**Background**

Machine builders need to know when the piston of a pneumatic cylinder has reached its place. The piston carries a magnet, and the aluminium barrel has T-slots along its outside. We need a magnetic position sensor that sits in such a slot and switches an input or a small valve. Fitters place it by hand, often on machines already built.

**Goals**

- Goes into the slot from above, as end caps close the slot's ends; can be fixed, freed and moved with one hand tool from above.
- Shows its state by a light visible from above.
- Once fixed, resists 15 N along the slot.
- The cable is at least 2 m long, bears a 40 N pull, and can be held down in the slot near the sensor.
- About 100,000 a year.

**Constraints**

- Slot: mouth 5.3 mm; room under the lips 6.5 mm wide and 3.1 mm high; lips 1 to 1.5 mm thick.
- Sensor without cable: at most 28 mm long, and at most 8.5 mm high from the slot's floor.
- The magnet gives at least 4 mT along the cylinder's axis at the slot's floor. The piston passes at up to 1 m/s, about 30 million times a year.
- Supply 10 to 30 V DC, drawing under 10 mA unloaded. Three wires: brown plus, blue minus, black output. The output connects plus to the load: 200 mA, with under 2 V lost.
- Survives a shorted output and wires connected in the wrong order.
- Ambient -25 to +70 °C; sealed to IP68 against coolant and water.

The designer's answer:

**In at 5.3, tight at 6.5**

The slot sets the problem. Whatever goes in must be narrower than 5.3 mm, and whatever holds must be wider. The ends are closed, so I can't slide in a body with a ledge on each side.

The simplest clamp is a body with one ledge and a screw that jacks against the slot's floor. An M2 screw at 0.1 Nm pulls or pushes about 0.1 / (0.2 × 0.002) = 250 N. The ledge bears under one lip about 2.6 mm from the centre line, so the jack rolls the body with 250 × 2.6 = 650 Nmm. Only the far flank jamming in the mouth would stop it. I drop that.

Instead the sensor grows sideways. The housing has a ledge along one side, and a separate wedge hangs from a screw under its nose. With the wedge pushed in flush, the pair is 5.2 mm wide, or 5.23 over the paint. Turning the screw pulls the wedge up a sloped underside, which drives it out against the opposite wall. The ledge stands out 0.6 mm, the depth of the slot's undercut, so it reaches its own wall while the bar above it clears the mouth.

The slope is a bargain. At 45° it would fall 4.6 mm across a nose 4.6 mm wide, which in a body 5 mm high leaves at most 0.4 mm at the nose's thin edge. Too shallow, and the wedge sticks instead of moving out. With the same friction on the ramp and under the screw's washer, a slope of 24° drives the wedge out until friction reaches tan 12° = 0.21. A sliding lacquer on the wedge and a waxed washer should give about 0.1, so I take 24°. The nose is then about 0.7 mm thick at its thin edge.

The side push is 250 × (tan(24° - 5.7°) - 0.1) = 58 N. Plain paint on the housing should grip with about 0.25 and the lacquer with 0.1, so the sensor holds about 58 × 0.35 = 20 N along the slot.

The screw has to travel with the wedge, so its hole is oblong: 3.5 mm long, which lets the axis move 1.5 mm. The slot uses 1.3 mm of that. Once the wedge meets the slope, one turn lifts it 0.4 mm and moves it out 0.4 / tan 24° = 0.9 mm. At 6.5 mm of width the wedge's lip tops out 2.99 mm above the housing's sole, about 0.1 under the slot's lip. This matters: if it caught under the lip first, the screw would twist the nose instead of squeezing it.

The screw is an ISO 4762 M2 x 5 in stainless steel 304, which hardly disturbs the magnet's field. Its tip stays 0.3 mm above the sole, so it never jacks on the floor. A 4.5 mm washer bridges the oblong hole.

**Why the body is metal**

A moulded nylon body would be lighter and need no paint, but look under the washer. Between the oblong hole and the nose's edge it bears on about 7 mm², so 250 / 7 = 36 N/mm², held for years at up to 70 °C. Nylon creeps there and the clamp goes slack. Zinc creeps far less, isn't magnetic, and fills walls of 0.6 mm by hot-chamber die casting, which suits 100,000 a year. It also leads heat into the cylinder: at the brief's limits the output loses 0.2 × 2 = 0.4 W.

The die parts round the sole and along the ramp. The outside has 1° of draft and the cavity 1.5°, and one slide forms the cable's bore. The wedge is cast in zinc too, then drilled and tapped.

**A board in a 3.2 mm trench**

At 30 million operations a year under load, a reed switch would wear out its contacts. I use a magnetoresistive chip and a transistor output.

The length adds up simply: 2.4 mm of rear wall, a cavity of 16.8, a front wall of 0.8 and 5 for the nose make 25 mm. The cavity is 3.2 mm wide at the top, which leaves side walls of 0.61 mm there and a floor of 0.65.

The board is FR4, 13.2 x 2.85 x 0.8 mm, with sixteen parts on its two faces. The sensing chip sits underneath, near the slot's floor. The light sits right above it on top, 12 mm from the nose's tip. A series diode and a surge clamp guard the supply, and an overload latch set near 0.35 A guards the output.

A lid would need a seal, and a 0.61 mm rim has no room for one. So I fill the cavity with translucent epoxy up to 0.1 mm below the top. It seals, holds the board, and is the window as well. Four cast rests carry the board and two posts stop its rear edge. About 0.09 mm along each side lets the resin pass under it, and it is poured under vacuum for that reason.

**Keeping the cable in**

If the jacket's bond took the pull, a hard tug could open the seal. A brass ring, 2.8 mm across and 1.2 long, is crimped on the 2.4 mm jacket and set in the resin behind the rear wall. The bore is 2.6 mm at the outside and narrows inward, so the ring can't follow the cable out. At 40 N the ring presses on the resin with 40 / (π/4 × (2.8² - 2.4²)) = 24 N/mm², which epoxy carries at room temperature.

Behind the sensor a loose clip holds the cable in the slot. It is injection moulded in PA6, with arms that snap over the cable and wings that spring out under the lips.

**Order of assembly**

The cable goes through the bore and out of the open top, gets its ring, and is soldered to the board. It is drawn back as the ring and then the board drop in, with a spot of glue on the rests. After an electrical test the resin is poured and cured. Then the wedge goes under the nose, followed by washer and screw. The clip is packed loose.

**Check against the brief**

- Entry through 5.3 mm: to be tested on painted castings. The nominal width is 5.23 over the paint, which leaves only 0.07. The washer reaches further, but sits 5 mm above the floor, outside a slot at most 4.6 deep.
- Length 28 mm: met, 25.
- Height 8.5 mm: met, 5 + 0.3 + 2 = 7.3 to the top of the screw's head.
- Fixing and freeing with one hand tool: to be tested. With no spring, the fitter may have to push the screw's head sideways to free the wedge.
- 15 N along the slot: to be tested. The 20 N rests on assumed friction, and zinc too creeps a little at 70 °C, so the hold must also be measured after long heat.
- Light visible from above: it faces up under 1.7 mm of translucent resin; its brightness is to be tested.
- Cable of 2 m: met, 2.5 m.
- 40 N pull: the resin carries it at room temperature but softens with heat; its strength at 70 °C and the crimp's grip on the jacket are to be tested.
- Cable held in the slot: to be tested. Along the slot the clip holds by friction only, perhaps 0.5 N.
- Switching at 4 mT and 1 m/s: to be tested. I expect to switch near 2.8 mT; a 5 mm switching window would give a 5 ms pulse.
- 30 million operations a year: to be tested; no contacts wear.
- Supply range, own current, 200 mA, voltage loss, short circuit and swapped wires: to be tested on built boards. The three wires are coloured as asked: brown plus, blue minus, black output. The overload trip drifts with heat, to an estimated 250 mA when hot. Chip ratings and pins must be held against data sheets before boards are ordered.
- IP68 and -25 to +70 °C: to be tested. The resin is the only seal, and it depends on its bond to the paint and to the cable's jacket.

Some weak spots stay open. The key presses on a nose that overhangs, so a finger must hold the body down while tightening; I have to ask the buyer if that will do. A slot whose lips sit more than 0.1 mm low would catch the wedge and twist the nose, so I need the slot's tolerance, and may have to lower the wedge's lip and the housing's ledge, which is as high. Steel chips and welding fields can upset the switching; the buyer must say whether either is near. The clip's wings are bent hard on the way in: about 1.5 × 0.5 × 0.45 / 2.2² = 7 % strain at the root, past the yield of dry PA6. They must become thinner, or the clips be conditioned with moisture, and then be tried.

design.py (build123d, millimetres) builds the pieces and their assembly, and ends with product, the parts list, where each made piece names the folder of its shop programs. Its other words: bodies: what moves as one, the first standing still; joins: how the copies of a body hold; joints: a tree, each at 0 in the pose drawn; after: joints that move first; stops: copies that meet at the end of a range; followers: pushed along until they touch; order: each copy with the way it comes from, and how far; show: about six seconds of the product at work; stands: false if it is held, hung or bolted down; mounted: what a wall, door or bench holds; comes_out: pulls right out; along: threaded on before the wire is fixed; beside: lies by the product; pushed: stays until it is moved on; part_of: the larger machine; in_place: wound, tied or threaded where it sits; yearly: how many are made in a year; spec: the ratings, loads, sizes and flows of such a product; harnesses: wires and cables with their ends, holds and runs, cut to length.

FILE: design.py
"""Magnetic cylinder sensor for a T-slot: 10 to 30 V, PNP, 200 mA, with wedge clamp and cable clip."""
from math import cos, radians, sin, sqrt, tan

from build123d import *


# Housing. It fits a cylinder's sensor T-slot: mouth 5.3, room under the lips 6.5 x 3.1
LENGTH, WIDTH, HEIGHT = 25, 5.2, 5
BAR_W = 4.6                     # at the sole; 4.5 above the ledge, so that this reaches the slot's wall
BODY_L = 20                     # up to the step behind the wedge
LEDGE_H = 3                     # lies under one lip of the slot
RAMP, RAMP_Z = 24, 3.3          # the nose's underside: slope, and height on the centre line
EDGE_R = 0.2
COAT = 0.015                    # paint on the housing, sliding lacquer on the wedge
DRAFT, CORE_DRAFT = 1, 1.5
WINDOW_X, WINDOW_L, WINDOW_W = 10.8, 16.8, 3.2
FLOOR = 0.65
REST_XS, POST_D = (9.3, 17), 0.9        # the board's rests, clear of its copper
STOP_X, STOP_Z = 5.3, 2                 # two posts behind the board
MARK_AT, MARK_D, MARK_DEPTH = (1.2, -1), 1.6, 0.1       # ejector pad
RESIN_DROP = 0.1                # the window lies this far under the top

# Cable entry: the bore centres the jacket, and a ring crimped on it bears behind the rear wall
CABLE_D, CABLE_Z = 2.4, 2.1
CABLE_L = 85                    # of 2.5 m, which end in 50 of free cores
BORE_D = 2.6
RING_X, RING_L, RING_D, RING_BORE = 3.5, 1.2, 2.8, 2.2      # as crimped
JACKET_X = 4.9                  # the jacket ends in the resin

# Clamp: 5.2 wide with the wedge flush. At 6.5 the wedge's lip is level with the ledge, and the two press
# on the slot's walls, clear under its lips, so that the nose is squeezed and not twisted
# The screw takes 0.1 Nm at most
SCREW_X, SCREW_Y = 22.5, -0.25
Y_IN, Y_OUT = 0.75, -0.75       # the screw's axis with the wedge flush, and fully out (6.7 wide)
OBLONG_W = 2.2
WEDGE_L, WEDGE_W, WEDGE_H = 4.6, 5, 2.75
LIP_H, LIP_W = 2, 0.7           # lies under the slot's other lip
CREST_Y = -0.5                  # where the wedge's slope begins, from the screw's axis
THREAD, PITCH = 2, 0.4          # M2
SCREW_L = 5
HEAD_D, HEAD_H, SOCKET_AF, SOCKET_DEPTH = 3.8, 2, 1.5, 1.1      # ISO 4762
KNURLS, KNURL_Z, KNURL_W = 40, 0.5, 0.1
WASHER_D, WASHER_BORE, WASHER_T = 4.5, 2.2, 0.3                 # ISO 7092

# Circuit board, between the two posts and the cavity's front end; its rear edge lies between the cores
BOARD_X, BOARD_Z = 5.8, 1.7                     # rear edge and underside
BOARD_L, BOARD_W, BOARD_T = 13.2, 2.85, 0.8
SENSE_X = 13
PAD_X, PAD_L, CORE_PITCH = 0.95, 1.2, 1         # the pads of the three cores
# The room that each part takes along, across and off the board, as a box
RESISTOR, CHIP, LEADLESS = (0.7, 1.6, 0.5), (0.7, 1.6, 0.7), (0.8, 1.2, 0.7)
BUMPED, UDFN, TDFN = (1.2, 1.2, 0.5), (2.1, 2.3, 0.7), (2.9, 2.6, 0.9)
TOP_PARTS = {"D3": (2.35, LEADLESS), "Q1": (4.2, UDFN), "R2": (6.2, RESISTOR), "D4": (SENSE_X - BOARD_X, CHIP),
             "R3": (8.2, RESISTOR), "R4": (9.15, RESISTOR), "C1": (10.1, CHIP), "Q2": (11.1, LEADLESS),
             "Q3": (12.1, LEADLESS)}
BOTTOM_PARTS = {"D1": (2.35, LEADLESS), "D2": (3.65, BUMPED), "R1": (4.9, RESISTOR), "U1": (SENSE_X - BOARD_X, TDFN),
                "C2": (9.15, CHIP), "R5": (10.1, RESISTOR), "D5": (11.2, LEADLESS)}

# Cable clip, for the same T-slot. Pushed in on the cable, its wings hook under the lips and its arms press on the mouth
CLIP_L, CLIP_H, CLIP_DRAFT = 4.3, 4, 0.5
SEAT_D, SEAT_Z, THROAT = 2.3, 1.7, 1.8
FOOT_W, FOOT_R = 5, 1
WING_SPAN, WING_H, WING_T = 6.2, 2.7, 0.5
TIP_SPAN, TIP_T, TIP_R = 5.5, 1, 0.1
WAIST, WAIST_R = 3.9, 4         # across the arms at the wings' tips, which fold in so far
SLIT_Y, SLIT_Z, SLIT_W = 1.8, 0.5, 0.5
CLIP_AT, CLIP_TURN = (-17, -17.7, 0), 18

SLOPE = tan(radians(RAMP))
RAMP_PLANE = Plane((BODY_L, 0, RAMP_Z), x_dir=(1, 0, 0), z_dir=(0, sin(radians(RAMP)), cos(radians(RAMP))))
STEP_WAY = (-sin(radians(DRAFT)), 0, -cos(radians(DRAFT)))
LIFT = RAMP_Z - SLOPE * (Y_OUT + CREST_Y) - WEDGE_H - 2 * COAT
BACK_Y = WEDGE_W - BAR_W / 2 - Y_IN                 # the wedge's back face, from the screw's axis
THREAD_L = WEDGE_H + SLOPE * CREST_Y
DROP = THREAD_L - (HEIGHT + WASHER_T - SCREW_L)     # undone so far, the wedge comes off the screw
TURN, UNDO = 360 * LIFT / PITCH, 360 * DROP / PITCH
ON_FLOOR = (Align.CENTER, Align.CENTER, Align.MIN)
HANGING = (Align.CENTER, Align.CENTER, Align.MAX)


def cavity():
    """The room for board and resin."""
    with BuildPart() as room:
        with BuildSketch(Plane.XY.offset(HEIGHT)):
            with Locations((WINDOW_X, 0)):
                SlotOverall(WINDOW_L, WINDOW_W)
        extrude(amount=FLOOR - HEIGHT, taper=CORE_DRAFT)
        fillet(room.edges().group_by(Axis.Z)[0], 2 * EDGE_R)
        for xs, top in ((REST_XS, BOARD_Z), ([STOP_X], STOP_Z)):        # the board's four rests, then its two stops
            with BuildSketch(Plane.XY.offset(top)):
                with Locations([(x, side * (WINDOW_W - POST_D / 4) / 2) for x in xs for side in (-1, 1)]):
                    Circle(POST_D / 2)
            extrude(amount=-top, taper=-CORE_DRAFT, mode=Mode.SUBTRACT)
    return room.part


def cable_bore():
    """The cable's way through the rear wall."""
    with BuildPart() as bore:
        with BuildSketch(Plane.YZ):
            with Locations((0, CABLE_Z)):
                Circle(BORE_D / 2)
        extrude(amount=WINDOW_X - (WINDOW_L - WINDOW_W) / 2, taper=DRAFT)
    return bore.part


def make_housing():
    """A bar with a ledge along one side and a nose with a sloped underside."""
    with BuildPart() as housing:
        for width, height in ((BAR_W, HEIGHT), (WIDTH, LEDGE_H)):       # bar, then ledge
            with BuildSketch(Pos(0, -BAR_W / 2)):
                Rectangle(LENGTH, width, align=Align.MIN)
            extrude(amount=height, taper=DRAFT)
        with BuildSketch(RAMP_PLANE):                                   # room for the wedge
            Rectangle(LENGTH, 2 * WIDTH, align=(Align.MIN, Align.CENTER))
        extrude(amount=2 * HEIGHT, dir=STEP_WAY, mode=Mode.SUBTRACT)
        fillet(housing.edges(), EDGE_R)
        add([cavity(), cable_bore()], mode=Mode.SUBTRACT)
        with BuildSketch(Plane.XY.offset(HEIGHT / 2)):                  # oblong hole; its ends stop the screw
            with Locations((SCREW_X, (Y_IN + Y_OUT) / 2)):
                SlotOverall(Y_IN - Y_OUT + THREAD, OBLONG_W, rotation=90)
        extrude(amount=HEIGHT, taper=-DRAFT, mode=Mode.SUBTRACT)
        with BuildSketch(Plane.XY.offset(HEIGHT)):
            with Locations(MARK_AT):
                Circle(MARK_D / 2)
        extrude(amount=-MARK_DEPTH, mode=Mode.SUBTRACT)
    return housing.part


def wedge_blank():
    """The screw draws its slope along the nose's, up and out against the slot's wall."""
    with BuildPart() as wedge:
        for width, height in ((WEDGE_W, LIP_H), (WEDGE_W - LIP_W, WEDGE_H)):    # lip, then back
            with BuildSketch(Pos(0, BACK_Y)):
                Rectangle(WEDGE_L, width, align=(Align.CENTER, Align.MAX))
            extrude(amount=height, taper=DRAFT)
        split(bisect_by=Plane((0, CREST_Y, WEDGE_H), z_dir=RAMP_PLANE.z_dir), keep=Keep.BOTTOM)
        fillet(wedge.edges(), EDGE_R)
    return wedge.part


def make_wedge():
    with BuildPart() as wedge:
        add(wedge_blank())
        Hole(THREAD / 2)                                                # tapped M2
    return wedge.part


def make_screw():
    with BuildPart() as screw:
        Cylinder(HEAD_D / 2, HEAD_H, align=ON_FLOOR)
        fillet(screw.edges().sort_by(Axis.Z)[-1], 2 * EDGE_R)
        fillet(screw.edges().sort_by(Axis.Z)[0], EDGE_R)
        with BuildSketch(Plane.XY.offset(KNURL_Z)):
            with PolarLocations(HEAD_D / 2, KNURLS):
                Rectangle(KNURL_W, KNURL_W, rotation=45)
        extrude(amount=HEAD_H - 2 * KNURL_Z, mode=Mode.SUBTRACT)
        with BuildSketch(Plane.XY.offset(HEAD_H)):
            RegularPolygon(SOCKET_AF / 2, 6, major_radius=False)
        extrude(amount=-SOCKET_DEPTH, mode=Mode.SUBTRACT)
        Cylinder(THREAD / 2, SCREW_L, align=HANGING)
        chamfer(screw.edges().sort_by(Axis.Z)[0], EDGE_R)
    return screw.part


def make_washer():
    with BuildPart() as washer:
        Cylinder(WASHER_D / 2, WASHER_T, align=ON_FLOOR)
        Hole(WASHER_BORE / 2)
    return washer.part


def make_circuit_board():
    with BuildPart() as board:
        with BuildSketch():
            Rectangle(BOARD_L - BOARD_W / 2, BOARD_W, align=(Align.MIN, Align.CENTER))
            with Locations((BOARD_L - BOARD_W / 2, 0)):
                Circle(BOARD_W / 2)
        extrude(amount=BOARD_T)
    return board.part


def make_crimp_ring():
    with BuildPart() as ring:
        with BuildSketch(Plane.YZ):
            Circle(RING_D / 2)
            Circle(RING_BORE / 2, mode=Mode.SUBTRACT)
        extrude(amount=RING_L)
    return ring.part


def make_potting():
    """Seals board and cable; its top is the window for the LED."""
    board = Pos(BOARD_X, 0, BOARD_Z) * make_circuit_board()
    with BuildPart() as potting:
        add([cavity(), cable_bore()])
        split(bisect_by=Plane.XY.offset(HEIGHT - RESIN_DROP), keep=Keep.BOTTOM)
        split(bisect_by=Plane.YZ.offset(RESIN_DROP / 2))
        add(board, mode=Mode.SUBTRACT)
        for parts, z, align in ((TOP_PARTS, BOARD_Z + BOARD_T, ON_FLOOR), (BOTTOM_PARTS, BOARD_Z, HANGING)):
            for x, room in parts.values():
                with Locations((BOARD_X + x, 0, z)):
                    Box(*room, align=align, mode=Mode.SUBTRACT)
        for x, length, d in ((0, JACKET_X, CABLE_D), (RING_X, RING_L, RING_D)):     # jacket, then ring
            with BuildSketch(Plane.YZ.offset(x)):
                with Locations((0, CABLE_Z)):
                    Circle(d / 2)
            extrude(amount=length, mode=Mode.SUBTRACT)
    return potting.part


def make_cable_clip():
    """Two arms snap over the cable, and the slot's mouth keeps them shut; two wings spring out under its lips."""
    throat_z = SEAT_Z + sqrt(SEAT_D**2 - THROAT**2) / 2
    corners = {(FOOT_W / 2, 0): FOOT_R, (WING_SPAN / 2, WING_H): TIP_R, (WING_SPAN / 2 - WING_T, WING_H): TIP_R,
               (SLIT_Y + SLIT_W / 2, SLIT_Z): SLIT_W / 2, (SLIT_Y - SLIT_W / 2, SLIT_Z): SLIT_W / 2,
               (WAIST / 2, WING_H): WAIST_R, (TIP_SPAN / 2, CLIP_H): TIP_R, (TIP_SPAN / 2 - TIP_T, CLIP_H): TIP_R,
               (THROAT / 2, throat_z): TIP_R}
    with BuildPart() as clip:
        with BuildSketch(Plane.YZ) as section:
            Polygon((0, 0), *corners, (0, throat_z), align=None)
            with Locations((0, SEAT_Z)):
                Circle(SEAT_D / 2, mode=Mode.SUBTRACT)
            for corner, radius in corners.items():
                fillet(section.vertices().sort_by_distance(corner)[0], radius)
            mirror(about=Plane.YZ)
        extrude(amount=CLIP_L / 2)
        draft(clip.faces().filter_by(Axis.X, reverse=True), Plane.YZ, CLIP_DRAFT)
        mirror(about=Plane.YZ)
    return clip.part


if __name__ == "__main__":
    assembly = Compound(children=[
        Location((0, 0, 0)) * make_housing(),  # Housing-1
        Location((RING_X, 0, CABLE_Z)) * make_crimp_ring(),  # Crimp ring-1
        Location((BOARD_X, 0, BOARD_Z)) * make_circuit_board(),  # Circuit board-1
        Location((0, 0, 0)) * make_potting(),  # Potting-1
        Location((SCREW_X, SCREW_Y, 0)) * make_wedge(),  # Wedge-1
        Location((SCREW_X, SCREW_Y, HEIGHT)) * make_washer(),  # Washer-1
        Location((SCREW_X, SCREW_Y, HEIGHT + WASHER_T)) * make_screw(),  # Screw-1
        Location(CLIP_AT, (0, 0, CLIP_TURN)) * make_cable_clip(),  # Cable clip-1
    ])

CORES = [("VIN", "1", "brown", 0.21), ("OUT", "2", "black", 0.2), ("GND", "3", "blue", 0.01)]
SCREW_AT = [SCREW_X, SCREW_Y, HEIGHT]
STAINLESS = {"material": "stainless steel 304", "finish": "stainless steel"}
product = {
    "name": "Magnetic cylinder position sensor for a T-slot",
    "yearly": 100000,
    "pieces": {
        "Housing": {"folder": "housing", "material": "zinc", "finish": "#352b2b paint"},
        "Wedge": {"folder": "wedge", "material": "zinc", "finish": "#352b2b paint",
                  "threads": [{"male": False, "d": THREAD, "pitch": PITCH, "from": [0, 0, 0], "to": [0, 0, THREAD_L]}]},
        "Circuit board": {"folder": "board", "material": "FR4", "finish": "green plastic"},
        "Potting": {"folder": "potting", "material": "cast epoxy", "finish": "smoked clear"},
        "Cable clip": {"folder": "clip", "material": "PA6", "finish": "black plastic"},
        "Crimp ring": {"bought": "crimp sleeve 3 x 1.2, brass", "material": "brass C260", "finish": "brass"},
        "Screw": {"bought": f"ISO4762 M{THREAD}x{SCREW_L}", **STAINLESS},
        "Washer": {"bought": "washer ISO 7092 size 2, A2, waxed", **STAINLESS},
    },
    "bodies": {"housing": ["Housing-1"], "washer": ["Washer-1"], "screw": ["Screw-1"], "wedge": ["Wedge-1"]},
    # A drop of glue on its rests keeps the board down while the resin is poured
    "joins": [["Circuit board-1", "Housing-1", "glue"],
              *[["Potting-1", copy, "glue"] for copy in ("Housing-1", "Crimp ring-1", "Circuit board-1")]],
    # Slack, the washer rests on the nose with screw and wedge hanging from it; the oblong hole guides the shank
    "joints": [
        {"name": "spread", "type": "slide", "on": "housing", "moves": "washer", "at": SCREW_AT, "axis": [0, -1, 0],
         "range": [SCREW_Y - Y_IN, SCREW_Y - Y_OUT]},
        {"name": "lift", "type": "slide", "on": "washer", "moves": "wedge", "at": SCREW_AT, "axis": [0, 0, 1],
         "range": [-DROP, LIFT]},
        {"name": "tighten", "type": "screw", "on": "wedge", "moves": "screw", "at": SCREW_AT, "axis": [0, 0, -1],
         "pitch": PITCH, "range": [-UNDO, TURN], "comes_out": True},
    ],
    "followers": [{"joint": "lift", "between": ["Screw-1", "Washer-1"], "toward": -1},
                  {"joint": "spread", "between": ["Wedge-1", "Housing-1"], "pushed": True}],
    "stops": [{"joint": "spread", "at": SCREW_Y - y, "between": ["Screw-1", "Housing-1"]} for y in (Y_IN, Y_OUT)],
    # The cable is threaded through the bore, gets its ring and is soldered; it is drawn back as the board goes in.
    "harnesses": [{
        "name": "Cable", "after": "Circuit board-1",
        "ends": {"control": {"by": "open", "at": [-CABLE_L, 0, CABLE_D / 2], "out": [1, 0, 0], "row": [0, -1, 0]},
                 "pads": {"board": "Circuit board-1", "ref": "J1", "out": [-1, 0, 0]}},
        "holds": {"ring": {"by": "Crimp ring-1", "at": [RING_X + 0.1, 0, CABLE_Z], "along": [1, 0, 0]}},
        "runs": [{"via": ["control", CABLE_L + RING_X, "ring"], "cover": "grey sleeve"}, ["ring", 2, "pads"]],
        "wires": [[net, f"control.{pin}", f"pads.{pin}", f"AWG28 {colour}", amps]
                  for net, pin, colour, amps in CORES]}],
    "order": [
        {"put": ["Housing-1"]},
        {"put": ["Crimp ring-1"], "from": [0, 0, 1], "travel": 10},
        {"put": ["Circuit board-1"], "from": [0, 0, 1], "travel": 10},
        {"put": ["Potting-1"], "in_place": "poured"},
        {"put": ["Wedge-1"], "from": [1, 0, 0], "travel": 10},
        {"put": ["Washer-1"], "from": [0, 0, 1], "travel": 10},
        {"put": ["Screw-1"], "from": [0, 0, 1], "travel": 10},
        {"put": ["Cable clip-1"], "from": [0, 0, 1], "travel": 10},
    ],
    "show": [{"move": {"spread": SCREW_Y - Y_IN}, "seconds": 1}, {"move": {"tighten": TURN}, "seconds": 3.5},
             {"light": True, "seconds": 1.5}],
    "stands": False, "mounted": ["Housing-1"], "beside": ["Cable clip-1"], "part_of": "pneumatic cylinder",
    "spec": {"volts": 24, "watts": 6, "ip": 68, "size": [None, None, HEIGHT + WASHER_T + HEAD_H], "grams": 3,
             "mates": [[copy, "cylinder sensor T-slot"] for copy in ("Housing-1", "Wedge-1", "Cable clip-1")],
             "work": [{"drive": "tighten", "by": "finger", "out": "lift", "travel": LIFT, "newtons": 250}],
             "loads": [{"on": "Wedge-1", "newtons": 100, "way": [0, 0, -1]},
                       {"on": "Wedge-1", "newtons": 100, "way": [0, 1, 0]}]},
}
